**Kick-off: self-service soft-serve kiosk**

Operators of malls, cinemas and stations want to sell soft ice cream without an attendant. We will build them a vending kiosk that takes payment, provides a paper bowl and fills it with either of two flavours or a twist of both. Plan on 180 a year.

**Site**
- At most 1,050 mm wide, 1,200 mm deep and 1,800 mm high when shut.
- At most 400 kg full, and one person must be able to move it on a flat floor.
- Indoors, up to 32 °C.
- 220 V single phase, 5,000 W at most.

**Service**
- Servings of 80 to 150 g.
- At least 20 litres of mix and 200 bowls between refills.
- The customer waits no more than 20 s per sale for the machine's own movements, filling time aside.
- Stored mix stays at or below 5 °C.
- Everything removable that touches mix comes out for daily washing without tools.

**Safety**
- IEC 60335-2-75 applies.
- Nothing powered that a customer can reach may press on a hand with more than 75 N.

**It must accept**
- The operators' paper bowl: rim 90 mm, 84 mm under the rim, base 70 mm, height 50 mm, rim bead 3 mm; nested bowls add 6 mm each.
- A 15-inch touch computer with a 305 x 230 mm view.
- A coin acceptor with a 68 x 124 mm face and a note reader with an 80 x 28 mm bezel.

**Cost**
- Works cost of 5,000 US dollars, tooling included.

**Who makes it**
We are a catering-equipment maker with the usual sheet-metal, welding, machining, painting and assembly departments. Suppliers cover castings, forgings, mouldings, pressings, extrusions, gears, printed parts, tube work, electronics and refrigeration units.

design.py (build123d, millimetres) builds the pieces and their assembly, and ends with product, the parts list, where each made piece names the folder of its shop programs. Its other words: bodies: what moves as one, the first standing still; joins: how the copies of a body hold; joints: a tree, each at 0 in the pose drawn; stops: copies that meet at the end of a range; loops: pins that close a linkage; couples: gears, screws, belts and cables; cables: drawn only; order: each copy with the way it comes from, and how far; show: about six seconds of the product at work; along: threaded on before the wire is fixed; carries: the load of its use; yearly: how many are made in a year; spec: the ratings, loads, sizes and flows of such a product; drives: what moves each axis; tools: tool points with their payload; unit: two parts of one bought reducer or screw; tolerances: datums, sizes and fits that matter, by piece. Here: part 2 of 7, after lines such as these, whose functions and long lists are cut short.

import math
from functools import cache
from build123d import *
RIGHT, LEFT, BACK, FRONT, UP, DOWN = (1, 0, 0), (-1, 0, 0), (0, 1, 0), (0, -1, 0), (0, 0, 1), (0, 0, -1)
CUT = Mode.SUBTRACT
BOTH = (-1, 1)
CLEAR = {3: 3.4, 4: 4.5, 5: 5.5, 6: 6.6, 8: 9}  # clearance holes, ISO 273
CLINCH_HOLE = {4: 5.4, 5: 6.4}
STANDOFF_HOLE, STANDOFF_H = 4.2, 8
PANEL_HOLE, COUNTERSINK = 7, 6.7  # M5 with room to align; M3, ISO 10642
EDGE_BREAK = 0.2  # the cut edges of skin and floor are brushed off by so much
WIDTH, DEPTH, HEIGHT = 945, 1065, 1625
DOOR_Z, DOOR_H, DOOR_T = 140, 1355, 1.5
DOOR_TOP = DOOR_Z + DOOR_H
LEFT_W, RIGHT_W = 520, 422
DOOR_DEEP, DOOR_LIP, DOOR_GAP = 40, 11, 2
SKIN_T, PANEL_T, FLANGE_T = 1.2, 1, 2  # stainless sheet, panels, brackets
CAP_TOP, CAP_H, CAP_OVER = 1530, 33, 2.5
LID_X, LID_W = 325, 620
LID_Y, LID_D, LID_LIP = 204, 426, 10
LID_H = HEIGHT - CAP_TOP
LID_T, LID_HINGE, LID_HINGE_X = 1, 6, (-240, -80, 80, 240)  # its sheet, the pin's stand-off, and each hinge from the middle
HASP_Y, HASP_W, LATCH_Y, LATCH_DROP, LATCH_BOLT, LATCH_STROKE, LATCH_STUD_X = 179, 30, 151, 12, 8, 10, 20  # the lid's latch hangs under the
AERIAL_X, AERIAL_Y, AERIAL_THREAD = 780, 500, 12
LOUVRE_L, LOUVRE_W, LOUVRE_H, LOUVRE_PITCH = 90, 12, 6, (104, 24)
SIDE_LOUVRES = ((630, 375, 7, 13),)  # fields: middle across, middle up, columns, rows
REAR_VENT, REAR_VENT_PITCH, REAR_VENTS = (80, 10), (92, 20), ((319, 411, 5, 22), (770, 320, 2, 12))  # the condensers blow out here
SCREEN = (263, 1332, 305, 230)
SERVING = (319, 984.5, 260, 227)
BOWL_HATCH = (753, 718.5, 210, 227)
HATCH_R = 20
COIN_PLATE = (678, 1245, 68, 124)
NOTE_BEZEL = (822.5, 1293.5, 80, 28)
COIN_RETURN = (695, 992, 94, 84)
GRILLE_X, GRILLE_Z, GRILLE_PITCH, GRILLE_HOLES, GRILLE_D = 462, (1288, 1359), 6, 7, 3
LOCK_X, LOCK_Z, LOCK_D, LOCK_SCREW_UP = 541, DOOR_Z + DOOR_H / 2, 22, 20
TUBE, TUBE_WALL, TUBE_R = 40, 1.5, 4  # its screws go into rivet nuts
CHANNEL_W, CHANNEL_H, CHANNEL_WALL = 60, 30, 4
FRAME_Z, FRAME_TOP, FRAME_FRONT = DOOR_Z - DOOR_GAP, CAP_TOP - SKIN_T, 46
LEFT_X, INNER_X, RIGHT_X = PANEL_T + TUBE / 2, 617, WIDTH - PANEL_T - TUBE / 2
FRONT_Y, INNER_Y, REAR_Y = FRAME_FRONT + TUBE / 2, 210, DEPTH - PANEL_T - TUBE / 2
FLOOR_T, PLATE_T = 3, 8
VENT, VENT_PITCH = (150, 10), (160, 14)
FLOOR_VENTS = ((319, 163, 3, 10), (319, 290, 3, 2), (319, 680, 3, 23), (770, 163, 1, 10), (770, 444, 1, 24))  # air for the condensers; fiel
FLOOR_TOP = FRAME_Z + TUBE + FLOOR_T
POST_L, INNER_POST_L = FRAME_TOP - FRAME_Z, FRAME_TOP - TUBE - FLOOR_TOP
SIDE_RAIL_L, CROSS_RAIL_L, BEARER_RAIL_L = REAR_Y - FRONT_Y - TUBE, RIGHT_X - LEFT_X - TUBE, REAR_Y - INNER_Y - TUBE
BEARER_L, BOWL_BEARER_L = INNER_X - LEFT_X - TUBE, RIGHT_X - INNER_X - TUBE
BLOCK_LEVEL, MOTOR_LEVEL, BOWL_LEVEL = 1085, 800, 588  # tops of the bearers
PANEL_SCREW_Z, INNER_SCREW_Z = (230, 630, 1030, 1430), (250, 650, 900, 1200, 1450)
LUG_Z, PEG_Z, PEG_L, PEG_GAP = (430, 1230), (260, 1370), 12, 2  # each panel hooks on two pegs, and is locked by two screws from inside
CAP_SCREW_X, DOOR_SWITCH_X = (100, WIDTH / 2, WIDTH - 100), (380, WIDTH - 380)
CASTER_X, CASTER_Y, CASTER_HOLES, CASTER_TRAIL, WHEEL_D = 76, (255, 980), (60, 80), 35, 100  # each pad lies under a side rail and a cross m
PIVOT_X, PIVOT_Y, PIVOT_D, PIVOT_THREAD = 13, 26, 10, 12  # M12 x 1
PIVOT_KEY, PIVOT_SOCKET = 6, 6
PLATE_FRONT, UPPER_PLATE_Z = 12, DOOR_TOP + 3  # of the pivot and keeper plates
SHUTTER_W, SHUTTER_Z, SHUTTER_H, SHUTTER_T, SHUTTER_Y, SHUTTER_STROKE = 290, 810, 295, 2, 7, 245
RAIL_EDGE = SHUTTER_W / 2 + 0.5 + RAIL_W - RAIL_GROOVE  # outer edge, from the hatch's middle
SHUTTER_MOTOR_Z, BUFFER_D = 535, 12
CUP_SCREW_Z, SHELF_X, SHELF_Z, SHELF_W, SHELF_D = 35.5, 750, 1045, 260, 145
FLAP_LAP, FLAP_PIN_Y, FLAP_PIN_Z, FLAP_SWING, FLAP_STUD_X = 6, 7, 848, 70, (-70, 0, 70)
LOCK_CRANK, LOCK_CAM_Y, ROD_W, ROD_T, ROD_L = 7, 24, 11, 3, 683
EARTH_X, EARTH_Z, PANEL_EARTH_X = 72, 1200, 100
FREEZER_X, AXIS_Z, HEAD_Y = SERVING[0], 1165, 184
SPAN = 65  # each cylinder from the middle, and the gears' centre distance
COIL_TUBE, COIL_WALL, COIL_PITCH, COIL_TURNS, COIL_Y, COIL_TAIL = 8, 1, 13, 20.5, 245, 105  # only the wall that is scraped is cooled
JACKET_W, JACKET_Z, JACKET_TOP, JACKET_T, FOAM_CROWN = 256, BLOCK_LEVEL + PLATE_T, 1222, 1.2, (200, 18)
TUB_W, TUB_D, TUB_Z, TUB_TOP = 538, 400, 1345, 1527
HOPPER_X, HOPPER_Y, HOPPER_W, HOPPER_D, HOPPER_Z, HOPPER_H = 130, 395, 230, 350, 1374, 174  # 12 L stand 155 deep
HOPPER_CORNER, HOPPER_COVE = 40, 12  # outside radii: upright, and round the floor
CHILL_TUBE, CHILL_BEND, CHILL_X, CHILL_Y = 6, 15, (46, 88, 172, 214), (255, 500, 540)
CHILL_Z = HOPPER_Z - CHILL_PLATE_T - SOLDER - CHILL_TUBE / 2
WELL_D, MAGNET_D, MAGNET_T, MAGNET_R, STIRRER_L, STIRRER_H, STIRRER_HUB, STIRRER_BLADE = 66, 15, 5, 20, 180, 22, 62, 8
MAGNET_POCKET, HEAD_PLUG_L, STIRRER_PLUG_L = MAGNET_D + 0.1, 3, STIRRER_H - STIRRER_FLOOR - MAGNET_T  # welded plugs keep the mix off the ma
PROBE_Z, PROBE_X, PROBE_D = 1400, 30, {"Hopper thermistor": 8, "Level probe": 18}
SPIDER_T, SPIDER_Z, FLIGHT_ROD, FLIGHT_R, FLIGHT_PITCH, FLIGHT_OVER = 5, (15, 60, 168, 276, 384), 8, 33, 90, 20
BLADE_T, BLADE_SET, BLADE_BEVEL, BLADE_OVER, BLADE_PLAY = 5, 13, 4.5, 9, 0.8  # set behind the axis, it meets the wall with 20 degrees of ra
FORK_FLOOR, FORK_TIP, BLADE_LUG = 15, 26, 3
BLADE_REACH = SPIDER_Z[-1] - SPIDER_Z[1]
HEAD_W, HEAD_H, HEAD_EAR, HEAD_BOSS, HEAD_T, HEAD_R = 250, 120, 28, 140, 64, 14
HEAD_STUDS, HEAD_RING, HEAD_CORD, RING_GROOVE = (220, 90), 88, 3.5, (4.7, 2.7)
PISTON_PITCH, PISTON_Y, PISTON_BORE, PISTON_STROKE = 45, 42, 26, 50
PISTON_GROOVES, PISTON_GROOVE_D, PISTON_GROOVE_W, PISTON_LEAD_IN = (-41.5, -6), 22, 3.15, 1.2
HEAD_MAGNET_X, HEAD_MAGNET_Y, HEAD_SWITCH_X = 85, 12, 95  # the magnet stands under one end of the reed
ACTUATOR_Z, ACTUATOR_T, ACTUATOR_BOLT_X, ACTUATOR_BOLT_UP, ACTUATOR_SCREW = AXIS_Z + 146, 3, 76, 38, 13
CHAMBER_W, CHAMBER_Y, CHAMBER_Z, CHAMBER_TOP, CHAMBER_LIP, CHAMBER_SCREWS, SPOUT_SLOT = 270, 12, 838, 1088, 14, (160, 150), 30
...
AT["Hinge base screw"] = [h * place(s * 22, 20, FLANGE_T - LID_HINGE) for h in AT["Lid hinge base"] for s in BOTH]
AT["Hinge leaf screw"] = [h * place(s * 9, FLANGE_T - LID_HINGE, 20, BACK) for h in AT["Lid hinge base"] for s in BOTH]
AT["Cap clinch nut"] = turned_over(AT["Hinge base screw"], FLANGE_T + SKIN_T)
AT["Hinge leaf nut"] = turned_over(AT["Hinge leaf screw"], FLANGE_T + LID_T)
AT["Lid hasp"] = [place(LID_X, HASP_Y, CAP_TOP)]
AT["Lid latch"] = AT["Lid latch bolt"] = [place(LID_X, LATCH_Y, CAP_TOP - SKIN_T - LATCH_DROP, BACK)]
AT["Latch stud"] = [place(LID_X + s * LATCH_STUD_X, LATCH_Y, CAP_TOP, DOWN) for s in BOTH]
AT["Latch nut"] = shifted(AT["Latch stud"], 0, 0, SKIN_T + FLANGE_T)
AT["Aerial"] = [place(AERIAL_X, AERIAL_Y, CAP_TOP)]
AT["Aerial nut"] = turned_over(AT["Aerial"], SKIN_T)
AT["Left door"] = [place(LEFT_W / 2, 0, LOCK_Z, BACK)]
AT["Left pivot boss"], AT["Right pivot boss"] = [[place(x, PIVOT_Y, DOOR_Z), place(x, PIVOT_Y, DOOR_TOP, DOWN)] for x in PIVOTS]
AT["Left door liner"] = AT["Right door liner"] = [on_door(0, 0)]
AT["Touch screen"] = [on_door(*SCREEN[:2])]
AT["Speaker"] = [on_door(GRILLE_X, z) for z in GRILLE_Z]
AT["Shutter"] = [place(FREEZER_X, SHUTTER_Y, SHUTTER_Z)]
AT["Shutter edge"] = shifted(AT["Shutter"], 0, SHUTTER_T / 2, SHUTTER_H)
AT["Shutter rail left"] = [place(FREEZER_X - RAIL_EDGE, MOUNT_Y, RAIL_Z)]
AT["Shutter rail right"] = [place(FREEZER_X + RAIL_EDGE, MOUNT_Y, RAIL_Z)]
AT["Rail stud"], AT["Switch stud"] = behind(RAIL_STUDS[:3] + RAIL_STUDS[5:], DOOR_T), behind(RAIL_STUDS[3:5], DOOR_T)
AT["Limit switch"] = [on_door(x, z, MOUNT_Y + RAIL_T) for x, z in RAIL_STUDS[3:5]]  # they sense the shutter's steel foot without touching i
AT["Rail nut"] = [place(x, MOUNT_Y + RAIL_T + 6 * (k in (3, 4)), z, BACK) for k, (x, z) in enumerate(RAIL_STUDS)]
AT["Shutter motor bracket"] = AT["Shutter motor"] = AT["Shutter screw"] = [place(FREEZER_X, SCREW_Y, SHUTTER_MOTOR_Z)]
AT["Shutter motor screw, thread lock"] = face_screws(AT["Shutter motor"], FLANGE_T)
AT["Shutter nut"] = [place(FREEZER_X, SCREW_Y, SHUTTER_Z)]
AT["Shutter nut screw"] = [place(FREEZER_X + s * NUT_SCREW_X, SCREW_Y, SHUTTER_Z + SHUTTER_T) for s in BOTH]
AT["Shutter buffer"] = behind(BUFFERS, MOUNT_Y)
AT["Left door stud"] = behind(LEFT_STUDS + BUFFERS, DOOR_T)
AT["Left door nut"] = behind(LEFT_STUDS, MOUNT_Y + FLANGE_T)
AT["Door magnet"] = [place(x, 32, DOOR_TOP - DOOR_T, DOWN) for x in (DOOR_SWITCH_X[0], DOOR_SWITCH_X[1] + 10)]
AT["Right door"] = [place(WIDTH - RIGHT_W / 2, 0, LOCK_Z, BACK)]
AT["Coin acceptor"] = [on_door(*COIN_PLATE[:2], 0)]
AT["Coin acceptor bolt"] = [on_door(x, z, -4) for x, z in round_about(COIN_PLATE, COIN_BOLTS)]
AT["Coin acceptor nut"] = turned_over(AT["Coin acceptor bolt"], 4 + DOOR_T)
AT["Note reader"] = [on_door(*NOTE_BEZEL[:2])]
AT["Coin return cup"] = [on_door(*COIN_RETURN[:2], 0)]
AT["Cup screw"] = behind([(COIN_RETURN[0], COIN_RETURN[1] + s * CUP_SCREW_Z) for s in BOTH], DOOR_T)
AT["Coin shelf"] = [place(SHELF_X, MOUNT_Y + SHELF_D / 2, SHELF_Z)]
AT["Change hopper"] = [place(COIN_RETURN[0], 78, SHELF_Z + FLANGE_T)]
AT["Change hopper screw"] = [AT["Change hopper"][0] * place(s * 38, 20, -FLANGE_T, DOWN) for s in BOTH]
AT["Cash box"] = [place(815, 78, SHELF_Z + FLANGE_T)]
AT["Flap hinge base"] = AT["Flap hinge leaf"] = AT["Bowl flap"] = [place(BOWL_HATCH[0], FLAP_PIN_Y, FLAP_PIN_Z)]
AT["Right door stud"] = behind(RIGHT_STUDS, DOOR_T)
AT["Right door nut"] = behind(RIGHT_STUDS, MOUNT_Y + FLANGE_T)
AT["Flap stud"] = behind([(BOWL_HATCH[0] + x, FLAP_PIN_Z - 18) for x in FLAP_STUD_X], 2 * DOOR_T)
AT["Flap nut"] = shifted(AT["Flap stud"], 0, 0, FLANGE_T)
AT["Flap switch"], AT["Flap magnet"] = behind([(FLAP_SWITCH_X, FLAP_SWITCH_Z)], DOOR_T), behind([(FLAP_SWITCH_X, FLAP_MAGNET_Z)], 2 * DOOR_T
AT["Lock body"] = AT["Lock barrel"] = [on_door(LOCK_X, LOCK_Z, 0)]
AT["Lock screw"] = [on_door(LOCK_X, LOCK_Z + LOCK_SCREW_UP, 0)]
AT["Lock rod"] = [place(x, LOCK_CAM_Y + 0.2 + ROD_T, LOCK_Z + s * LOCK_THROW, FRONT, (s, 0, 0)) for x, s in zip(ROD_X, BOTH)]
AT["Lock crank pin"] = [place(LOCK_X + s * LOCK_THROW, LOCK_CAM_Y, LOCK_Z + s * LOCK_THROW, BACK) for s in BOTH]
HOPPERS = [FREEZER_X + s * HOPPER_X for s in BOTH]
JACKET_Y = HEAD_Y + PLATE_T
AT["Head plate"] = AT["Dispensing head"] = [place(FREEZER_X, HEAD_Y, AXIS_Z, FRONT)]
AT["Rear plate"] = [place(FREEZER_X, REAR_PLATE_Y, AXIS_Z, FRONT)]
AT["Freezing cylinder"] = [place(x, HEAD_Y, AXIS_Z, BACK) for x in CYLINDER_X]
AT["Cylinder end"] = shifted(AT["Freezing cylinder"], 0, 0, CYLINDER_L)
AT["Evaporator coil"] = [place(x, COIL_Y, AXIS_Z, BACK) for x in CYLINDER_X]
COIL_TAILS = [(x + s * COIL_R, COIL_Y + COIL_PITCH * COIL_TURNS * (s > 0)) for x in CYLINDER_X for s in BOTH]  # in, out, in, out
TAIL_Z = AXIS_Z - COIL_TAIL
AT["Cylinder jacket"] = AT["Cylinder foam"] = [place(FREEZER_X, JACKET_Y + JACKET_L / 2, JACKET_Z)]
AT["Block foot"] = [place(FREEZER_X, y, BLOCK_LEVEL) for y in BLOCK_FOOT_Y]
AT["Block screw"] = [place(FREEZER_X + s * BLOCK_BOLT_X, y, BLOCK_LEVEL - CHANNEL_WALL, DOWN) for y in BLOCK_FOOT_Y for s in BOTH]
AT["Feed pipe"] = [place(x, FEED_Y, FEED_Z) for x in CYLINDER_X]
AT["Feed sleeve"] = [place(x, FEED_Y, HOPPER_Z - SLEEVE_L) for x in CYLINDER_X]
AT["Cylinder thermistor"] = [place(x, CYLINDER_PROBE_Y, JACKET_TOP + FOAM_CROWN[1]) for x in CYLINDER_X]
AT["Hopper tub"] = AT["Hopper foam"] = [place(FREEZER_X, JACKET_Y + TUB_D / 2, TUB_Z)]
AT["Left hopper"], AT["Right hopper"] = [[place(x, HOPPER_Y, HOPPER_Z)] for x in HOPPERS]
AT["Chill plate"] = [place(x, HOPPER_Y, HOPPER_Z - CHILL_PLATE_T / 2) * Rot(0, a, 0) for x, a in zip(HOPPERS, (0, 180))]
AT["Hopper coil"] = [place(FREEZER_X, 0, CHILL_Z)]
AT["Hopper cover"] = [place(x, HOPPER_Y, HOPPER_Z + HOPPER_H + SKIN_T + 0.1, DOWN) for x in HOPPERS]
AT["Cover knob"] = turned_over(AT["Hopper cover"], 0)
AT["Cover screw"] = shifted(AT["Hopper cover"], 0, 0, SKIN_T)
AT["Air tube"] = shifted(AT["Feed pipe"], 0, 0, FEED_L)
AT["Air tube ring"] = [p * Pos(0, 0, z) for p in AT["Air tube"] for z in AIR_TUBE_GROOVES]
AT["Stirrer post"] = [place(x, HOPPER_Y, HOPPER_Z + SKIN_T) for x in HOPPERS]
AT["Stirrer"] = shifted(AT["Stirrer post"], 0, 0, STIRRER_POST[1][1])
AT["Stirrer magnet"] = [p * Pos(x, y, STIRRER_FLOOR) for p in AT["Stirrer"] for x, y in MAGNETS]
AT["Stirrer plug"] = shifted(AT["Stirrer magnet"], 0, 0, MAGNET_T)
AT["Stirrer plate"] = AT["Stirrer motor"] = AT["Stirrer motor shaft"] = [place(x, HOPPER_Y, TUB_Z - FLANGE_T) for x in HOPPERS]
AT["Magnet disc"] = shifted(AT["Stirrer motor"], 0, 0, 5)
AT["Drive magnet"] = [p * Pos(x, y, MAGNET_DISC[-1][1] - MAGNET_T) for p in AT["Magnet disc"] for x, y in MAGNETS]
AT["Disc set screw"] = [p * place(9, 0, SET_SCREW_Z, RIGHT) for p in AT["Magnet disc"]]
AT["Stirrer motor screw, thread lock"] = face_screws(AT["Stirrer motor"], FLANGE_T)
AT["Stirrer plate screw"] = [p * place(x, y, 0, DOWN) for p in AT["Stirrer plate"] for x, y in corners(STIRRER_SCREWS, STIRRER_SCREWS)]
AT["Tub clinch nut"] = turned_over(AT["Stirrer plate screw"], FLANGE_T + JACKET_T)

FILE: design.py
AT["Hopper thermistor"], AT["Level probe"] = [[place(x + s * PROBE_X, JACKET_Y + TUB_D, PROBE_Z, BACK) for x in HOPPERS] for s in BOTH]

# Beaters, head and valves
MESH_TURN = (0, 180 / WHEEL_TEETH)  # the right wheel shows the pinion a gap
AT["Beater shaft"] = [p * Rot(0, 0, a) for p, a in zip(AT["Freezing cylinder"], MESH_TURN)]
AT["Beater spider"] = [p * Pos(0, 0, z) for p in AT["Beater shaft"] for z in SPIDER_Z]
AT["Beater flight"] = [p * Pos(0, 0, SPIDER_Z[0]) * Rot(0, 0, a) for p in AT["Beater shaft"] for a in (0, 180)]
AT["Scraper blade"] = [p * Pos(0, 0, SPIDER_Z[-1]) * Rot(0, 0, a) * place(BLADE_SET, 0, 0, RIGHT, DOWN) for p in AT["Beater shaft"] for a in (0, 180)]  # the edge leads, the bevel trails
AT["Blade spring"] = [p * place(BLADE_REACH / 2, FORK_FLOOR, BLADE_T / 2, BACK) for p in AT["Scraper blade"]]
AT["Beater seal"] = shifted(AT["Beater shaft"], 0, 0, SPIDER_Z[-1] + SPIDER_T / 2)  # it comes out with the beater
AT["Beater bush"] = AT["Freezing cylinder"]
AT["Head ring"] = shifted(AT["Freezing cylinder"], 0, 0, -RING_GROOVE[1] / 2)
HEAD = AT["Dispensing head"][0]
AT["Head stud"] = [HEAD * Pos(x, y, 50 - PLATE_T) for x, y in corners(*HEAD_STUDS)]
AT["Hand nut"] = [HEAD * Pos(x, y, HEAD_EAR) for x, y in corners(*HEAD_STUDS)]
AT["Head magnet"] = [HEAD * place(HEAD_MAGNET_X, HEAD_H / 2 - HEAD_PLUG_L - MAGNET_T, HEAD_MAGNET_Y, BACK)]
AT["Head plug"] = shifted(AT["Head magnet"], 0, 0, MAGNET_T)
VALVES = [place(FREEZER_X + k * PISTON_PITCH, HEAD_Y - PISTON_Y, AXIS_Z) for k in (-1, 0, 1)]
AT["Draw piston"] = VALVES[::2]
AT["Twist piston"] = AT["Bridge seal"] = [VALVES[1]]
AT["Piston ring"] = [p * Pos(0, 0, z) for p in AT["Draw piston"] for z in PISTON_GROOVES]
AT["Valve claw"] = [p * place(0, 0, 0, FRONT) for p in VALVES]
AT["Star nozzle"] = shifted(VALVES, 0, 0, -HEAD_H / 2)
AT["Actuator bracket"] = [place(FREEZER_X, HEAD_Y - 35, ACTUATOR_Z)]
AT["Valve actuator"] = AT["Valve actuator rod"] = shifted(VALVES, 0, 0, ACTUATOR_Z + ACTUATOR_T - AXIS_Z)
AT["Actuator screw"] = [p * place(s * ACTUATOR_SCREW, 0, -ACTUATOR_T, DOWN) for p in AT["Valve actuator"] for s in BOTH]
AT["Actuator bracket screw"] = [place(FREEZER_X + s * ACTUATOR_BOLT_X, HEAD_Y - ACTUATOR_T, ACTUATOR_Z + z, FRONT) for s in BOTH for z in (ACTUATOR_BOLT_UP, ACTUATOR_BOLT_UP + 24)]
AT["Reed switch"] = [HEAD * Pos(HEAD_SWITCH_X, HEAD_H / 2 + 12, 0)] + [place(x, FRONT_Y - 6, FRAME_TOP - TUBE, DOWN) for x in DOOR_SWITCH_X]
AT["Reed switch screw"] = [p * Pos(s * 8, 0, 6) for p in AT["Reed switch"] for s in BOTH]

# Serving chamber
AT["Front panel"] = [place(FREEZER_X, PANEL_Y + SKIN_T, (PANEL_Z + PARTITION_TOP) / 2, FRONT)]
AT["Front panel screw"] = [place(x, PANEL_Y, z, FRONT) for x in (LEFT_X, INNER_X) for z in INNER_SCREW_Z[2:]]
AT["Drive guard"] = [place(FREEZER_X, INNER_Y - HALF, (FLOOR_TOP + PANEL_Z) / 2, FRONT)]  # keeps hands from the belt and the hot lines
AT["Guard screw"] = [place(x, INNER_Y - HALF - PANEL_T, z, FRONT) for x in (LEFT_X, INNER_X) for z in INNER_SCREW_Z[:2]]
AT["Isolator"] = [on_door(ISOLATOR_X, ISOLATOR_Z, PANEL_Y + SKIN_T)]
AT["Isolator screw"] = [AT["Isolator"][0] * Pos(x, y, SKIN_T) for x, y in corners(*ISOLATOR_SCREWS)]
AT["Serving chamber"] = [place(FREEZER_X, PANEL_Y, CHAMBER_Z)]
AT["Chamber side"] = [place(FREEZER_X + x, PANEL_Y, CHAMBER_Z, RIGHT) for x in (-CHAMBER_W / 2, CHAMBER_W / 2 - SKIN_T)]
AT["Chamber screw"] = [place(x, PANEL_Y - SKIN_T, z, FRONT) for x, z in round_about((FREEZER_X, 980), CHAMBER_SCREWS)]
AT["Chamber clinch nut"] = turned_over(AT["Chamber screw"], 2 * SKIN_T)
AT["Drip tray"] = [place(FREEZER_X, 100, CHAMBER_Z + SKIN_T)]
AT["Bowl rest"] = [place(FREEZER_X, REST_Y, CHAMBER_Z + 2 * SKIN_T + REST_H, DOWN)]
AT["Served bowl"] = AT["Bowl stop"] = [place(FREEZER_X, BOWL_Y, CHAMBER_Z + 2 * SKIN_T + REST_H)]
AT["Curtain reflector"], AT["Light curtain"] = [[place(FREEZER_X + s * CHAMBER_W / 2, CURTAIN_Y, CURTAIN_Z, (s, 0, 0))] for s in BOTH]
AT["Curtain screw"] = [p * place(0, s * CURTAIN_SCREW, -SKIN_T, DOWN) for p in AT["Curtain reflector"] + AT["Light curtain"] for s in BOTH]
AT["Service button"] = [on_door(ISOLATOR_X, BUTTON_Z, PANEL_Y)]
AT["Button nut"] = turned_over(AT["Service button"], SKIN_T)
AT["Inner drip tray"] = [place(FREEZER_X, INNER_TRAY_Y, BLOCK_LEVEL)]
AT["Drain spigot"] = [place(DRAIN_X, INNER_TRAY_Y, BLOCK_LEVEL + SKIN_T, DOWN)]
DRAIN = [(DRAIN_X, INNER_TRAY_Y, BLOCK_LEVEL - 3), (DRAIN_X, INNER_TRAY_Y, 1020), (DRAIN_X, 330, 900), (DRAIN_OUT[0], 250, DRAIN_OUT[1]), (DRAIN_OUT[0], PANEL_Y - 14, DRAIN_OUT[1])]
AT["Drain hose"] = [place(*DRAIN[0])]
AT["Hose clip"] = shifted(AT["Drain hose"], 0, 0, -12)
AT["Drip tray end"], AT["Inner tray end"] = [[AT[name][0] * place(s * (size[0] / 2 - SKIN_T), 0, 0, (s, 0, 0), (0, s, 0)) for s in BOTH] for name, size in (("Drip tray", TRAY), ("Inner drip tray", INNER_TRAY))]

# Gearbox, motor and belt
GEARBOX = place(FREEZER_X, GEARBOX_Y, AXIS_Z, BACK)
AT["Gearbox front"] = [place(FREEZER_X, GEARBOX_Y, AXIS_Z, FRONT)]
AT["Gearbox rear"] = [place(FREEZER_X, GEARBOX_Y, AXIS_Z, BACK, LEFT)]
CASE_LUGS = [(s * (SPAN + x), y) for s in BOTH for x, y in ((CASE_LUG_R, 0), (0, CASE_LUG_R), (0, -CASE_LUG_R))]
CASE_DOWELS = [(0, s * CASE_DOWEL_Y) for s in BOTH]
AT["Gearbox screw"] = [GEARBOX * Pos(x, y, CASE_H - CASE_SPOT[1]) for x, y in CASE_LUGS]
AT["Gearbox dowel"], AT["Gearbox diamond pin"] = [[GEARBOX * Pos(x, y, -CASE_PIN_L / 2)] for x, y in CASE_DOWELS]
AT["Gearbox foot screw"] = [place(FREEZER_X + x, GEARBOX_Y + y, BLOCK_LEVEL - CHANNEL_WALL, DOWN) for x, y in corners(2 * CASE_FOOT_X, CASE_FOOT_H)]
AT["Gearbox shim"] = [place(FREEZER_X + s * CASE_FOOT_X, GEARBOX_Y, BLOCK_LEVEL) for s in BOTH]
AT["Output shaft"] = AT["Gear wheel"] = [GEARBOX * Pos(s * SPAN, 0, 0) * Rot(0, 0, a) for s, a in zip(BOTH, MESH_TURN)]
AT["Wheel key"] = [p * Rot(0, 0, a) * place(WHEEL_BORE / 2 - WHEEL_KEY[3], 0, 0, RIGHT, UP) for p in AT["Output shaft"] for a in (0, 180)]
AT["Wheel spacer"] = shifted(AT["Output shaft"], 0, 0, GEAR_W / 2)
AT["Pinion shaft"] = [GEARBOX]
AT["Output front bearing inner"] = AT["Output front bearing outer"] = shifted(AT["Output shaft"], 0, 0, -CASE_ROOM - BEARINGS["6907"][3])
AT["Output rear bearing inner"] = AT["Output rear bearing outer"] = shifted(AT["Output shaft"], 0, 0, SEAT)
AT["Input front bearing inner"] = AT["Input front bearing outer"] = [GEARBOX * Pos(0, 0, -CASE_ROOM - BEARINGS["6303"][3])]
AT["Input rear bearing inner"] = AT["Input rear bearing outer"] = [GEARBOX * Pos(0, 0, SEAT)]
AT["Output seal"] = shifted(AT["Output shaft"], 0, 0, -FRONT_SEATS[0][1][1][1])
AT["Input seal"] = [GEARBOX * Pos(0, 0, REAR_SEATS[1][1][0][1])]
AT["Large pulley"] = AT["Belt"] = [place(FREEZER_X, BELT_Y, AXIS_Z, BACK)]
AT["Small pulley"] = [place(FREEZER_X, BELT_Y, MOTOR_Z, BACK)]
AT["Input key"] = [AT["Large pulley"][0] * place(20 / 2 - INPUT_KEY[3], 0, 1, RIGHT, UP)]
AT["Motor key"] = [AT["Small pulley"][0] * place(24 / 2 - MOTOR_KEY[3], 0, 1, RIGHT, UP)]
AT["Pulley set screw, thread lock"] = [AT[name][0] * place(0, d / 2 + 10, 14, BACK) for name, d in (("Large pulley", 20), ("Small pulley", 24))]
AT["Beater motor"] = AT["Beater motor rotor"] = [place(FREEZER_X, MOTOR_Y, MOTOR_Z, BACK)]
AT["Motor bolt"] = [place(FREEZER_X + s * MOTOR_FEET[0] / 2, y, MOTOR_LEVEL - CHANNEL_WALL, DOWN) for y in MOTOR_FOOT_Y for s in BOTH]
AT["Motor nut"] = turned_over(AT["Motor bolt"], CHANNEL_WALL + 10)
TENSIONER = (FREEZER_X + TENSIONER_X, GEARBOX_Y + CHANNEL_W / 2, BLOCK_LEVEL - 17)
AT["Belt tensioner"] = [place(*TENSIONER, BACK)]
AT["Tensioner roller"] = [place(FREEZER_X + ROLLER_X, BELT_Y, ROLLER_Z, BACK)]
AT["Tensioner screw"] = shifted(AT["Belt tensioner"], 0, 0, 22)
AT["Tensioner nut"] = turned_over(AT["Belt tensioner"], CHANNEL_WALL)

# Refrigeration
SUCTION_X, SUCTION_Y = COIL_TAILS[3]
COMPRESSOR_X = SUCTION_X - SEPARATOR_X
AT["Compressor"] = [place(COMPRESSOR_X, COMPRESSOR_Y, FLOOR_TOP)]
AT["Compressor screw"] = [AT["Compressor"][0] * Pos(*polar(COMPRESSOR_FEET, a), 24) for a in (60, 180, 300)]
AT["Condenser"] = [place(FREEZER_X, CONDENSER_Y, FLOOR_TOP)]
AT["Condenser fan"] = AT["Fan impeller"] = [place(FREEZER_X, CONDENSER_Y - 60, FLOOR_TOP + FAN_Z, FRONT)]
AT["Fan screw, thread lock"] = [AT["Condenser fan"][0] * Pos(x, y, 4) for x, y in corners(FAN_SCREWS, FAN_SCREWS)]
AT["Hopper condensing unit"] = [place(HOPPER_UNIT_X, HOPPER_UNIT_Y, FLOOR_TOP)]
AT["Floor screw"] = [AT["Condenser"][0] * Pos(x, y + 40, 3) for x, y in corners(*CONDENSER_FEET)] + [AT["Hopper condensing unit"][0] * Pos(x, y, 3) for x, y in corners(*HOPPER_UNIT_FEET)]
AT["Pressure switch"] = [AT["Condenser"][0] * Pos(-INLET[0], INLET[1], CONDENSER_H)]  # on the Schrader port, where the circuit is charged
ELBOWS = [(FREEZER_X + s * CHILL_X[2], CHILL_Y[1], CHILL_Z - CHILL_TAIL + LINE_LAP) for s in BOTH]
CHILL_IN, CHILL_OUT = [(x, y + ELBOW_L, z - ELBOW_DROP) for x, y, z in ELBOWS]
AT["Hopper expansion valve"] = [place(*CHILL_IN, FRONT)]
AT["Expansion valve"] = [place(x, y, TAIL_Z) * Rot(0, 0, -90 * s) for s, (x, y) in zip(BOTH, COIL_TAILS[::2])]  # each cylinder is fed, and shut off, by itself
AT["Solenoid valve"] = shifted(AT["Expansion valve"], 0, 0, -VALVE_L)
FEED_TEE = (COIL_TAILS[0][0] + SPAN, COIL_Y, TAIL_Z - VALVE_L - SOLENOID_L - TEE_DROP)
AT["Tee"] = [place(*FEED_TEE, DOWN)]
AT["Filter drier"] = shifted(AT["Tee"], 0, 0, -TEE_BODY - LINE_LAP)
AT["Suction header"] = [place(SUCTION_X, SUCTION_Y, TAIL_Z)]
SUCTION_Z = TAIL_Z - HEADER_SEAT - SUCTION_TAIL_L
AT["Suction tail"] = [place(SUCTION_X, SUCTION_Y, SUCTION_Z)]
INLET_AT, OUTLET_AT = [(FREEZER_X + x, CONDENSER_Y + y, FLOOR_TOP + z - LINE_LAP) for x, y, z in (INLET, OUTLET)]
UNIT_IN, UNIT_OUT = [(HOPPER_UNIT_X + x, HOPPER_UNIT_Y + y - LINE_LAP, FLOOR_TOP + z) for x, y, z, _ in UNIT_STUBS]
LINES = {  # each slips over a stub at both ends, and both stubs point the same way
    "Discharge line": [(COMPRESSOR_X, COMPRESSOR_Y, FLOOR_TOP + DISCHARGE_H - LINE_LAP), (COMPRESSOR_X, COMPRESSOR_Y, 720), (INLET_AT[0], COMPRESSOR_Y, 720), (*INLET_AT[:2], 720), INLET_AT],
    "Liquid line": [OUTLET_AT, (*OUTLET_AT[:2], 1020), (OUTLET_AT[0], 340, 1020), (FEED_TEE[0], 340, 1020), (*FEED_TEE[:2], 1020), (*FEED_TEE[:2], FEED_TEE[2] + TEE_BODY + DRIER_L)],
    "Hopper suction line": [(CHILL_OUT[0], CHILL_OUT[1] - LINE_LAP, CHILL_OUT[2]), (CHILL_OUT[0], 800, CHILL_OUT[2]), (CHILL_OUT[0], 800, UNIT_IN[2]), (UNIT_IN[0], 800, UNIT_IN[2]), UNIT_IN],
    "Hopper liquid line": [(CHILL_IN[0], CHILL_IN[1] + VALVE_L - LINE_LAP, CHILL_IN[2]), (CHILL_IN[0], 830, CHILL_IN[2]), (570, 830, CHILL_IN[2]), (570, 830, UNIT_OUT[2]),
                           (UNIT_OUT[0], 830, UNIT_OUT[2]), UNIT_OUT],
    # the block is lowered into this one
    "Suction line": [(SUCTION_X, COMPRESSOR_Y, FLOOR_TOP + SUCTION_H - LINE_LAP), (SUCTION_X, COMPRESSOR_Y, SUCTION_Z - 35 - SUCTION_Y + COMPRESSOR_Y), (SUCTION_X, SUCTION_Y, SUCTION_Z - 35),
                     (SUCTION_X, SUCTION_Y, SUCTION_Z + LINE_LAP)],
    # these are brazed to the block before it is foamed
    "Branch line": [(TEE_BODY, 0, 0), (SPAN, 0, 0), (SPAN, 0, TEE_DROP + LINE_LAP)],
    "Suction branch": [(SUCTION_X - LINE_D, SUCTION_Y, TAIL_Z - TEE_DROP), (*COIL_TAILS[1], TAIL_Z - TEE_DROP), (*COIL_TAILS[1], TAIL_Z + LINE_LAP)],
    "Hopper elbow": [(0, 0, 0), (0, 0, -ELBOW_DROP), (0, ELBOW_L, -ELBOW_DROP)]}
LAGGING = {
    "Suction lagging": [(SUCTION_X, COMPRESSOR_Y, FLOOR_TOP + SUCTION_H - 2 * LINE_LAP), *LINES["Suction line"][1:3], (SUCTION_X, SUCTION_Y, JACKET_Z)],
    "Branch lagging": [(SUCTION_X - SUCTION_D / 2 - LAGGING_T, SUCTION_Y, TAIL_Z - TEE_DROP), LINES["Suction branch"][1], (*COIL_TAILS[1], JACKET_Z)],
    "Valve lagging": [(*COIL_TAILS[0], TAIL_Z - 10), (*COIL_TAILS[0], JACKET_Z)],
    "Hopper suction lagging": [(*ELBOWS[1][:2], TUB_Z), (*ELBOWS[1][:2], CHILL_OUT[2]), *LINES["Hopper suction line"][1:]],
    "Hopper inlet lagging": [(*ELBOWS[0][:2], TUB_Z), (*ELBOWS[0][:2], CHILL_IN[2]), (CHILL_IN[0], CHILL_IN[1] + 10, CHILL_IN[2])]}
AT.update({name: [place(*points[0])] for name, points in {**LINES, **LAGGING}.items()})
AT["Branch line"] = [place(*FEED_TEE) * Rot(0, 0, a) * Pos(TEE_BODY, 0, 0) for a in (180, 0)]
AT["Hopper elbow"] = [place(*p) for p in ELBOWS]
AT["Valve lagging"] = [AT["Valve lagging"][0] * Pos(x, 0, 0) * Rot(0, 0, a) for x in (0, 2 * SPAN) for a in (0, 180)]
AT["Branch lagging back"] = AT["Branch lagging"]

# Bowl unit
DECK_MIDDLE = (DROP_X, DECK_Y + DECK_D / 2)
AT["Bowl pocket"] = [place(POCKET_X + POCKET_W / 2, POCKET_BACK, BOWL_LEVEL)]
AT["Pocket side"] = [place(x, POCKET_BACK, BOWL_LEVEL, RIGHT) for x in (POCKET_X, POCKET_X + POCKET_W - POCKET_T)]
AT["Pocket screw"] = [place(x, y, BOWL_LEVEL + POCKET_T) for y in BOWL_BEARER_Y for x in POCKET_SCREW_X]
AT["Pocket bushing"] = [place(835, POCKET_BACK, 800, BACK)]
AT["Release deck"] = [place(*DECK_MIDDLE, POCKET_TOP)]
AT["Bowl chute"] = [place(DROP_X, DROP_Y, POCKET_TOP - CHUTE_L)]
AT["Motor guard"] = [place(POCKET_X + POCKET_W / 2, (GUARD_Y + POCKET_BACK - POCKET_T) / 2, POCKET_TOP - GUARD_H - 1)]
AT["Motor guard screw"] = behind([(x, POCKET_TOP - 20) for x in GUARD_SCREW_X], POCKET_BACK)
AT["Guard clinch nut"] = turned_over(AT["Motor guard screw"], POCKET_T + PANEL_T)
RING = ring_places()
RING_SCREWS = RING_LEFT + RING_RIGHT
AT["Release gear"], AT["Release drive gear"] = RING[:RING_DRIVE] + RING[RING_DRIVE + 1:], [RING[RING_DRIVE]]
AT["Left release screw"], AT["Right release screw"] = [[RING[k] * Pos(0, 0, RING_GEAR_W) for k in pair] for pair in (RING_LEFT, RING_RIGHT)]
AT["Release dowel"] = [RING[k] * Pos(0, s * DOWEL_R, 2) for k in RING_SCREWS for s in BOTH]
AT["Gear axle"] = [p * Pos(0, 0, -0.1) for k, p in enumerate(RING) if k not in (*RING_SCREWS, RING_DRIVE)]
AT["Screw axle"] = [RING[k] * Pos(0, 0, -0.1) for k in RING_SCREWS]
AT["Axle nut"] = turned_over(AT["Gear axle"] + AT["Screw axle"], DECK_T)
AT["Release motor"] = AT["Release motor shaft"] = shifted(AT["Release drive gear"], 0, 0, -0.1 - DECK_T)
AT["Release motor screw"] = face_screws(AT["Release motor"], DECK_T)

AT["Gear set screw"] = [RING[RING_DRIVE] * place(DRIVE_HUB[0] / 2, 0, RING_GEAR_W + DRIVE_SCREW_UP, RIGHT)]
AT["Deck spacer"] = [place(DECK_MIDDLE[0] + x, DECK_MIDDLE[1] + y, DECK_TOP) for x, y in corners(*SPACERS)]
AT["Spacer nut"] = turned_over(AT["Deck spacer"], DECK_T)
AT["Deck screw"] = shifted(AT["Deck spacer"], 0, 0, DECK_RISE + FLANGE_T)
AT["Magazine deck"] = [place(*DECK_MIDDLE, UPPER_TOP - FLANGE_T)]
AT["Magazine motor"] = [place(DROP_X, MAGAZINE_Y, UPPER_TOP - FLANGE_T)]
AT["Magazine motor shaft"] = [AT["Magazine motor"][0] * Rot(0, 0, -45)]  # its set screw is reached between two tubes
AT["Magazine motor screw, thread lock"] = face_screws(AT["Magazine motor"], FLANGE_T)
MAGAZINE = place(DROP_X, MAGAZINE_Y, UPPER_TOP + 3)
STATIONS = [polar(MAGAZINE_R, 270 + 90 * k) for k in range(4)]
AT["Magazine spindle"] = [MAGAZINE * Rot(0, 0, -45)]
AT["Spindle set screw"] = [AT["Magazine spindle"][0] * place(SPINDLE_D / 2, 0, SPINDLE_SCREW_Z, RIGHT)]
AT["Magazine disc"] = [MAGAZINE * Pos(0, 0, z) for z in DISC_Z]
AT["Magazine tube"] = [place(DROP_X + x, MAGAZINE_Y + y, UPPER_TOP + MAGAZINE_LIFT) for x, y in STATIONS]
AT["Bowl stack"] = shifted(AT["Magazine tube"][1:], 0, 0, -MAGAZINE_LIFT)  # filled from above through the right door, half a sleeve at a time
AT["Last bowls"] = [place(DROP_X, DROP_Y, DECK_TOP + 0.1 + RING_GEAR_W + RELEASE_H + BOWL_BEAD - BOWL_H)]
AT["Magazine steady"] = [place(BOX_X, MAGAZINE_Y, STEADY_Z)]
AT["Steady bush"] = [place(DROP_X, MAGAZINE_Y, STEADY_Z + FLANGE_T)]
AT["Steady screw"] = [place(BOX_X + FLANGE_T, MAGAZINE_Y + s * 14, STEADY_Z - 21, RIGHT) for s in BOTH]
AT["Bowl sensor"] = [*[place(FREEZER_X + k * PISTON_PITCH, PANEL_Y, SENSOR_Z, BACK) for k in (-1, 0, 1)],  # a valve opens only over a bowl
                     place(DROP_X, POCKET_BACK, BOWL_LEVEL + 32, BACK),
                     place(DROP_X, DECK_Y, UPPER_TOP + STACK_SENSOR_UP, FRONT)]  # three bowls after it loses the working stack, the magazine turns, and the next stack nests in the last two
AT["Bowl sensor screw"] = [p * place(s * 12, 0, -t, DOWN) for p, t in zip(AT["Bowl sensor"], (SKIN_T, SKIN_T, SKIN_T, POCKET_T, FLANGE_T)) for s in BOTH]

# Electrics. In the box, x runs back along the partition and y up.
AT["Partition"] = [place(PARTITION_X, (INNER_Y + REAR_Y) / 2, (PARTITION_Z + PARTITION_TOP) / 2, RIGHT)]
AT["Partition screw"] = [place(BOX_X, y, z, RIGHT) for y in (INNER_Y, REAR_Y) for z in INNER_SCREW_Z[1:]][1:]  # the bowl pocket covers the first
AT["Electrical box"] = [place(BOX_X, BOX_Y, BOX_Z, RIGHT)]
BOX = AT["Electrical box"][0]
AT["Box screw"] = [BOX * Pos(x, y, SKIN_T) for x, y in corners(BOX_W - 50, BOX_H - 40)]
AT["Partition clinch nut"] = turned_over(AT["Box screw"], SKIN_T + PANEL_T) + turned_over(AT["Steady screw"], FLANGE_T + PANEL_T)
AT["Box cover"] = [BOX * Pos(0, 0, BOX_D)]
AT["Box cover screw"] = [BOX * Pos(x, y, BOX_D + SKIN_T) for x, y in corners(BOX_W + BOX_LIP + 4, BOX_H - 120)]
AT["Box clinch nut"] = turned_over(AT["Box cover screw"], 2 * SKIN_T)
AT["DIN rail"] = [place(BOX_X + SKIN_T, BOX_Y, z, RIGHT) for z in DIN_Z]
AT["Box stud"] = [p * Pos(s * (DIN_L / 2 - 10), 0, -SKIN_T) for p in AT["DIN rail"] for s in BOTH]
AT["Box nut"] = shifted(AT["Box stud"], 0, 0, SKIN_T + 1)
AT["Breaker box"] = [place(BREAKER_X, PANEL_Y + SKIN_T + BREAKER_BOX[2], BREAKER_Z, FRONT)]
AT["Breaker box screw"] = [AT["Breaker box"][0] * Pos(x, y, BREAKER_BOX[2] + SKIN_T) for x, y in corners(BREAKER_BOX[0] - 30, BREAKER_BOX[1] + BREAKER_LIP + 2)]
AT["Breaker clinch nut"] = turned_over(AT["Breaker box screw"], SKIN_T + PANEL_T)
AT["Breaker rail"] = shifted(AT["Breaker box"], 0, -BREAKER_DROP, PANEL_T)
AT["Breaker stud"] = [AT["Breaker rail"][0] * Pos(s * (BREAKER_RAIL_L / 2 - 10), 0, -PANEL_T) for s in BOTH]
AT["Breaker nut"] = shifted(AT["Breaker stud"], 0, 0, PANEL_T + 1)
DEVICES = {  # rail, middle along it, width, height, depth
    "Terminal block": (0, (-145,), 48, 56, 42), "Contactor": (0, (-10, 40, 90), 45, 78, 88), "Overload relay": (0, (142,), 45, 70, 80),
    "Supply 24 V": (1, (-135,), 63, 125, 114), "Supply 12 V": (1, (-72,), 40, 125, 114), "Buffer module": (1, (-8,), 64, 125, 114),
    "Fuse block": (1, (40,), 24, 70, 50), "Modem": (1, (100,), 90, 90, 35),
    "Residual-current breaker": (2, (-1.5 * BREAKER_W,), 2 * BREAKER_W, 82, 68), "Motor breaker": (2, (0, BREAKER_W), BREAKER_W, 82, 68), "Branch breaker": (2, (2 * BREAKER_W,), BREAKER_W, 82, 68)}
AT.update({name: [(AT["DIN rail"] + AT["Breaker rail"])[rail] * Pos(x, 0, DIN_H) for x in spots] for name, (rail, spots, *_) in DEVICES.items()})
AT["Breaker bushing"], AT["Feed bushing"] = [shifted(AT["Breaker box"], k * BREAKER_W, BREAKER_ENTRY_UP, PANEL_T) for k in (1, -1.5)]
AT["Curtain bushing"] = [on_door(FREEZER_X + CHAMBER_W / 2 + 21, CURTAIN_Z + 82, PANEL_Y)]
AT.update({name: [place(BOX_X + 104, y, BOX_Z - BOX_H / 2 + SKIN_T)] for name, (y, *_) in CAPACITORS.items()})
AT["Capacitor nut"] = turned_over([AT[name][0] for name in CAPACITORS], SKIN_T)
AT["Vending board"], AT["Freezer board"] = [[place(BOX_X + STANDOFF_H, y, BOARD_Z, RIGHT)] for y in BOARD_Y]
AT["Board standoff"] = [AT[name][0] * Pos(x, y, -STANDOFF_H) for name in ("Vending board", "Freezer board") for x, y in BOARD_HOLES]
AT["Board screw"] = shifted(AT["Board standoff"], 0, 0, STANDOFF_H + BOARD_T)
FRONT_ENTRY, LOW_ENTRY = (BOX_X + 70, BOX_Y - BOX_W / 2 + SKIN_T, 1425), (BOX_X + 70, 770, BOX_Z - BOX_H / 2 + SKIN_T)
BACK_ENTRIES = [(BOX_X + SKIN_T, y, 1262) for y in BOARD_Y]
AT["Cable bushing"] = [place(*FRONT_ENTRY, BACK), place(*LOW_ENTRY)] + [place(*p, RIGHT) for p in BACK_ENTRIES]
AT["Mains gland"] = [place(GLAND_X, GLAND_Y, FLOOR_TOP)]
AT["Gland nut"] = turned_over(AT["Mains gland"], FLOOR_T)
AT["Mains plug"] = [place(GLAND_X - 200, GLAND_Y, PLUG_D / 2, RIGHT)]
AT["Earth stud"] = behind([(EARTH_X, EARTH_Z), (WIDTH - EARTH_X, EARTH_Z)], DOOR_T) + [place(BOX_X, 640, 858, RIGHT)] + behind([(PANEL_EARTH_X, EARTH_Z)], PANEL_Y)  # doors, box, front panel
FRAME_EARTHS = behind([(x, PANEL_SCREW_Z[-1]) for x in (LEFT_X, RIGHT_X)], FRONT_Y + HALF) + [place(LEFT_X + HALF, INNER_Y, EARTH_Z, RIGHT), place(INNER_X, REAR_Y - HALF, INNER_SCREW_Z[0], FRONT)]
AT["Earth washer"] = [p * Pos(0, 0, t) for p, t in zip(AT["Earth stud"], (DOOR_T, DOOR_T, SKIN_T, SKIN_T))] + FRAME_EARTHS
AT["Earth lug"] = shifted(AT["Earth washer"], 0, 0, WASHER_T)
AT["Earth nut"], AT["Earth screw"] = shifted(AT["Earth lug"][:4], 0, 0, LUG_T), shifted(AT["Earth lug"][4:], 0, 0, LUG_T)

# Rivet nuts, under every screw that goes into a thin wall of the frame
AT["Post rivet nut"] = shifted([p for screws in PANEL_SCREWS.values() for p in screws], 0, 0, -PANEL_T) + FRAME_EARTHS[:2] + LOCKED
AT["Inner rivet nut"] = shifted(AT["Front panel screw"], 0, 0, -SKIN_T) + shifted(AT["Guard screw"] + AT["Partition screw"], 0, 0, -PANEL_T) + FRAME_EARTHS[2:]
AT["Cap rivet nut"], AT["Bearer rivet nut"] = shifted(AT["Cap screw"], 0, 0, -SKIN_T), shifted(AT["Pocket screw"], 0, 0, -POCKET_T)
AT["Switch rivet nut"] = shifted(AT["Reed switch screw"][2:], 0, 0, -6)
AT["Floor rivet nut"] = shifted(AT["Compressor screw"], 0, 0, -24) + shifted(AT["Floor screw"], 0, 0, -3)


# ============================================================ Frame

def frame_tube(length):
    slab(TUBE, TUBE, 0, length, TUBE_R)
    slab(TUBE - 2 * TUBE_WALL, TUBE - 2 * TUBE_WALL, 0, length, TUBE_R - TUBE_WALL, CUT)


def wall_holes(d, way, spots):
    """Seats for rivet nuts in one wall of a tube, at those distances along it."""
    rivet_seats(d, [place(0, 0, z, way) * Pos(0, 0, HALF) for z in spots])


def channel(length):
    slab(CHANNEL_W, 2 * CHANNEL_H, 0, length)
    block(-CHANNEL_W, CHANNEL_W, -CHANNEL_H, 0, 0, length, mode=CUT)
    block(CHANNEL_WALL - CHANNEL_W / 2, CHANNEL_W / 2 - CHANNEL_WALL, CHANNEL_WALL, CHANNEL_H, 0, length, mode=CUT)


@cache
def make_post():
    with BuildPart() as part:
        frame_tube(POST_L)
        for way in (RIGHT, BACK):
            wall_holes(5, way, [z - FRAME_Z for z in PANEL_SCREW_Z])
        for way in (RIGHT, BACK, LEFT):
            wall_holes(5, way, [z - FRAME_Z for z in LUG_Z])
    return part.part


@cache
def make_cross_rail():
    with BuildPart() as part:
        frame_tube(CROSS_RAIL_L)
        wall_holes(5, BACK, [x - LEFT_X - HALF for x in CAP_SCREW_X])
        rivet_seats(3, [place(0, 0, x - LEFT_X - HALF, FRONT) * Pos(-6, s * 8, HALF) for x in DOOR_SWITCH_X for s in BOTH])
    return part.part


@cache
def make_side_rail():
    with BuildPart() as part:
        frame_tube(SIDE_RAIL_L)
    return part.part


@cache
def make_long_caster_bearer():
    with BuildPart() as part:
        frame_tube(BEARER_L)
    return part.part


@cache
def make_short_caster_bearer():
    with BuildPart() as part:
        frame_tube(BOWL_BEARER_L)
    return part.part


@cache
def make_inner_post():
    with BuildPart() as part:
        frame_tube(INNER_POST_L)
        for way in (RIGHT, FRONT):
            wall_holes(5, way, [z - FLOOR_TOP for z in INNER_SCREW_Z])
    return part.part


@cache
def make_bearer_rail():
    with BuildPart() as part:
        frame_tube(BEARER_RAIL_L)
    return part.part


@cache
def make_block_bearer():
    with BuildPart() as part:
        channel(BEARER_L)
        bores("Block bearer", AT["Block screw"][:2], CLEAR[8] + 1)
    return part.part


@cache
def make_gearbox_bearer():
    with BuildPart() as part:
        channel(BEARER_L)
        bores("Gearbox bearer", AT["Gearbox foot screw"], CLEAR[8] + 1)
        bores("Gearbox bearer", AT["Belt tensioner"], CLEAR[8], 6)
    return part.part


@cache
def make_motor_bearer():
    with BuildPart() as part:
        channel(BEARER_L)
        bores("Motor bearer", AT["Motor bolt"][:2], CLEAR[8] + 1)
    return part.part


@cache
def make_bowl_bearer():
    with BuildPart() as part:
        channel(BOWL_BEARER_L)
        rivet_seats(5, seen_from("Bowl bearer", AT["Bearer rivet nut"][:2]))
    return part.part

@cache
def make_floor_plate(brushed=True):
    w, d = CROSS_RAIL_L + 2 * (TUBE - TUBE_R), SIDE_RAIL_L + 2 * (TUBE - TUBE_R)
    with BuildPart() as part:
        slab(w, d, 0, FLOOR_T)
        for x, y in corners(RIGHT_X - LEFT_X, REAR_Y - FRONT_Y):
            block(x - HALF - 1, x + HALF + 1, y - HALF - 1, y + HALF + 1, 0, FLOOR_T, 3, CUT)
        rivet_seats(6, seen_from("Floor plate", AT["Floor rivet nut"]))
        bores("Floor plate", AT["Mains gland"], GLAND_THREAD + 0.5)
        with BuildSketch():
            for x, y, columns, rows in FLOOR_VENTS:
                with Locations((x - WIDTH / 2, y - (FRONT_Y + REAR_Y) / 2)):
                    with GridLocations(*VENT_PITCH, columns, rows):
                        SlotOverall(*VENT)
        extrude(amount=FLOOR_T, mode=CUT)
        if brushed:
            break_edges(part, FLOOR_T)
    return part.part


@cache
def make_caster_pad():
    with BuildPart() as part:
        slab(2 * (CASTER_X - 12), 110, 0, PLATE_T, 5)
        holes(8, 0, PLATE_T, corners(*CASTER_HOLES))
    return part.part


def pivot_plate(back):
    with BuildPart() as part:
        x0, y0, y1 = PANEL_T - PIVOT_X, PLATE_FRONT - PIVOT_Y, back - PIVOT_Y
        extrude(outline([(x0, y0, 4), (x0 + 50, y0, 4), (x0 + 50, y1), (x0, y1)]), PLATE_T, dir=UP)
        holes(PIVOT_THREAD, 0, PLATE_T)
    return part.part


@cache
def make_lower_pivot_plate():
    return pivot_plate(FRONT_Y + 12)


@cache
def make_upper_pivot_plate():
    return pivot_plate(FRAME_FRONT)


def keeper(back):
    with BuildPart() as part:
        y0, y1, y = PLATE_FRONT - PIVOT_Y, back - PIVOT_Y, LOCK_CAM_Y + 0.2 + ROD_T / 2 - PIVOT_Y
        extrude(outline([(-20, y0, 4), (20, y0, 4), (20, y1), (-20, y1)]), PLATE_T, dir=UP)
        block(-10, 10, y - ROD_T / 2 - 0.5, y + 7, 0, PLATE_T, 1, CUT)  # the rod bears on the front edge
    return part.part


@cache
def make_lower_keeper():
    return keeper(FRONT_Y + 12)


@cache
def make_upper_keeper():
    return keeper(FRAME_FRONT)


@cache
def make_pivot_pin():
    with BuildPart() as part:
        turned(PIVOT_PIN)
        groove(*PIVOT_RELIEF)
        top = PIVOT_PIN[-1][1]
        hexagon(PIVOT_KEY, top - PIVOT_SOCKET, top, CUT)
        drilled(PIVOT_KEY, PIVOT_SOCKET + 2, place(0, 0, top, DOWN))  # room for the broach's chips
    return part.part


# ============================================================ Skin

def louvre_spots(name, fields):
    """The middles of a panel's louvres, in its own plane."""
    return [tuple(seen_from(name, [place(0, u + (i - (columns - 1) / 2) * LOUVRE_PITCH[0], z + (j - (rows - 1) / 2) * LOUVRE_PITCH[1])])[0].position)[:2]
            for u, z, columns, rows in fields for i in range(columns) for j in range(rows)]


def louvred_panel(name, width, fields, brushed):
    l, w, h = LOUVRE_L, LOUVRE_W, LOUVRE_H
    hood = Solid.make_wedge(l, h, w, h, 0, l - h, 0, Plane((l / 2, -w / 2, 0), x_dir=LEFT, z_dir=BACK))
    lip = Solid.make_wedge(l, EDGE_BREAK, EDGE_BREAK, EDGE_BREAK, 0, l - EDGE_BREAK, 0, Plane((-l / 2, -w / 2, 0), x_dir=RIGHT, z_dir=FRONT))  # the lanced edge, outside
    spots = louvre_spots(name, fields)
    with BuildPart() as part:
        slab(width, DOOR_H, 0, PANEL_T)
        bores(name, PANEL_SCREWS[name], PANEL_HOLE)
        if brushed:
            break_edges(part, PANEL_T)
        with Locations(*[Pos(x, y, PANEL_T) for x, y in spots]):
            add(hood)
        with Locations(*spots):
            add(hood + lip if brushed else hood, mode=CUT)
    return part.part


@cache
def make_left_panel(brushed=True):
    return louvred_panel("Left panel", DEPTH - FRAME_FRONT, SIDE_LOUVRES, brushed)


@cache
def make_right_panel(brushed=True):
    return louvred_panel("Right panel", DEPTH - FRAME_FRONT, SIDE_LOUVRES, brushed)


@cache
def make_rear_panel(brushed=True):
    with BuildPart() as part:
        slab(WIDTH - 2 * PANEL_T, DOOR_H, 0, PANEL_T)
        bores("Rear panel", PANEL_SCREWS["Rear panel"], PANEL_HOLE)
        with BuildSketch():
            for x, z, columns, rows in REAR_VENTS:
                with Locations((x - WIDTH / 2, z - LOCK_Z)):
                    with GridLocations(*REAR_VENT_PITCH, columns, rows):
                        SlotOverall(*REAR_VENT)
        extrude(amount=PANEL_T, mode=CUT)
        if brushed:
            break_edges(part, PANEL_T)
    return part.part


@cache
def make_panel_lug():
    t = FLANGE_T
    with BuildPart() as part:
        folded([(-12, t / 2), (HALF - t / 2, t / 2), (HALF - t / 2, 26)], t, 30)
        with BuildSketch():
            SlotOverall(11, CLEAR[5] + 0.5, rotation=90)  # the panel swings in on its pegs
        extrude(amount=t, mode=CUT)
    return part.part


@cache
def make_top_cap(brushed=True):
    with BuildPart() as part:
        tray(WIDTH + 2 * CAP_OVER, DEPTH + 2 * CAP_OVER, SKIN_T, *[(CAP_H,)] * 4)
        for x in HOPPERS:
            window("Top cap", place(x, HOPPER_Y, CAP_TOP), HOPPER_W + 3, HOPPER_D + 3, HOPPER_CORNER + 1.5)
        bores("Top cap", AT["Cap screw"], PANEL_HOLE)
        bores("Top cap", AT["Hinge base screw"], CLINCH_HOLE[5])
        window("Top cap", AT["Lid hasp"][0], HASP_W + 4, 7, 1)
        bores("Top cap", AT["Latch stud"], 4, 1, 3)
        bores("Top cap", AT["Aerial"], AERIAL_THREAD + 0.5)
        if brushed:
            break_edges(part, SKIN_T)
    return part.part


@cache
def make_lid(brushed=True):
    """Its four corners are TIG-welded from top to bottom, and brushed flush."""
    wall, hinged = (LID_H,), (LID_H, LID_LIP)  # a lip stiffens the wall that the hinges bend
    with BuildPart() as part:
        tray(LID_W, LID_D, LID_T, wall, wall, hinged, wall)
        bores("Lid", AT["Hinge leaf screw"], CLEAR[5])
        if brushed:
            break_edges(part, LID_T)
    return part.part


@cache
def make_lid_hasp():
    t = FLANGE_T
    y = LID_Y - HASP_Y - t / 2
    with BuildPart() as part:
        folded([(0, -25), (0, t), (y, t), (y, 30)], t, HASP_W)
        bores("Lid hasp", AT["Lid latch"], LATCH_BOLT + 2, 0, 40)
    return part.part


@cache
def make_left_door(brushed=True):
    with BuildPart() as part:
        tray(LEFT_W, DOOR_H, DOOR_T, (DOOR_DEEP,), (DOOR_DEEP + 3.5, -DOOR_LIP), (DOOR_DEEP,), (DOOR_DEEP,))  # the lip lies behind the right door
        window("Left door", on_door(*SCREEN[:2], DOOR_T), *SCREEN[2:], 1)
        window("Left door", on_door(*SERVING[:2], DOOR_T), *SERVING[2:], HATCH_R)
        with Locations(*seen_from("Left door", [on_door(GRILLE_X, z, DOOR_T) * Rot(0, 0, 45) for z in GRILLE_Z])):
            with GridLocations(GRILLE_PITCH, GRILLE_PITCH, GRILLE_HOLES, GRILLE_HOLES):
                Cylinder(GRILLE_D / 2, 4 * DOOR_T, mode=CUT)
        bores("Left door", AT["Left pivot boss"], PIVOT_BOSS[0][0] + 0.3, 3, 3)
        if brushed:
            break_edges(part, DOOR_T)
    return part.part


@cache
def make_right_door(brushed=True):
    with BuildPart() as part:
        tray(RIGHT_W, DOOR_H, DOOR_T, *[(DOOR_DEEP,)] * 4)
        window("Right door", on_door(*BOWL_HATCH[:2], DOOR_T), *BOWL_HATCH[2:], HATCH_R)
        window("Right door", on_door(*COIN_PLATE[:2], DOOR_T), 39, 101, 1)
        window("Right door", on_door(*NOTE_BEZEL[:2], DOOR_T), NOTE_BEZEL[2] + 1, NOTE_BEZEL[3] + 1, 1)
        window("Right door", on_door(*COIN_RETURN[:2], DOOR_T), 89, 57, 2)
        bores("Right door", AT["Coin acceptor bolt"] + AT["Lock screw"], CLEAR[4])
        bores("Right door", AT["Cup screw"], CLEAR[3])
        bores("Right door", AT["Lock body"], LOCK_D + 0.4)
        bores("Right door", AT["Right pivot boss"], PIVOT_BOSS[0][0] + 0.3, 3, 3)
        for x, z in zip(ROD_X, (DOOR_Z, DOOR_TOP)):
            window("Right door", place(x, LOCK_CAM_Y + 0.2 + ROD_T / 2, z), ROD_W + 0.6, ROD_T + 0.6)
        if brushed:
            break_edges(part, DOOR_T)
    return part.part


def liner(name, shape, studs, earth):
    extrude(outline(shape), DOOR_T, dir=UP)
    bores(name, studs, 4, 1, 3)
    bores(name, [earth], 5, 1, 3)


@cache
def make_left_door_liner():
    x0, x1, low, top = FREEZER_X - RAIL_EDGE - 8, LEFT_W - 18, SHUTTER_MOTOR_Z - 40, DOOR_TOP - 12
    with BuildPart() as part:
        liner("Left door liner", [(x0, low, 6), (2 * FREEZER_X - x0, low, 6), (x1, EARTH_Z - 20), (x1, top, 6), (EARTH_X - 12, top, 6), (EARTH_X - 12, EARTH_Z - 20, 6), (x0, EARTH_Z - 20, 6)],
              AT["Left door stud"] + AT["Rail stud"] + AT["Switch stud"], AT["Earth stud"][0])
        window("Left door liner", AT["Touch screen"][0], SCREEN[2] + 26, SCREEN[3] + 26, 3)
        bottom, lintel = SHUTTER_Z - SHUTTER_STROKE + 10, SERVING[1] + SERVING[3] / 2 + 3
        window("Left door liner", on_door(FREEZER_X, (bottom + lintel) / 2), SERVING[2] + 12, lintel - bottom, HATCH_R)
        bores("Left door liner", AT["Speaker"], 58, 1, 3)
    return part.part


@cache
def make_right_door_liner():
    x0, x1, low, top = SHELF_X - SHELF_W / 2, WIDTH - EARTH_X + 17, FLAP_PIN_Z + 6, NOTE_BEZEL[1] + 40
    with BuildPart() as part:
        liner("Right door liner", [(x0, low, 6), (x1, low, 6), (x1, top, 6), (SHELF_X, top, 6), (SHELF_X, SHELF_Z + 50, 6), (x0, SHELF_Z + 50, 6)],
              AT["Right door stud"], AT["Earth stud"][1])
        window("Right door liner", AT["Note reader"][0], NOTE_BEZEL[2] + 4, NOTE_BEZEL[3] + 4, 2)
        window("Right door liner", on_door((x0 + x1) / 2, 964), x1 - x0 - 44, 152, 6)
    return part.part


@cache
def make_pivot_boss():
    with BuildPart() as part:
        turned(PIVOT_BOSS, PIVOT_D)
    return part.part
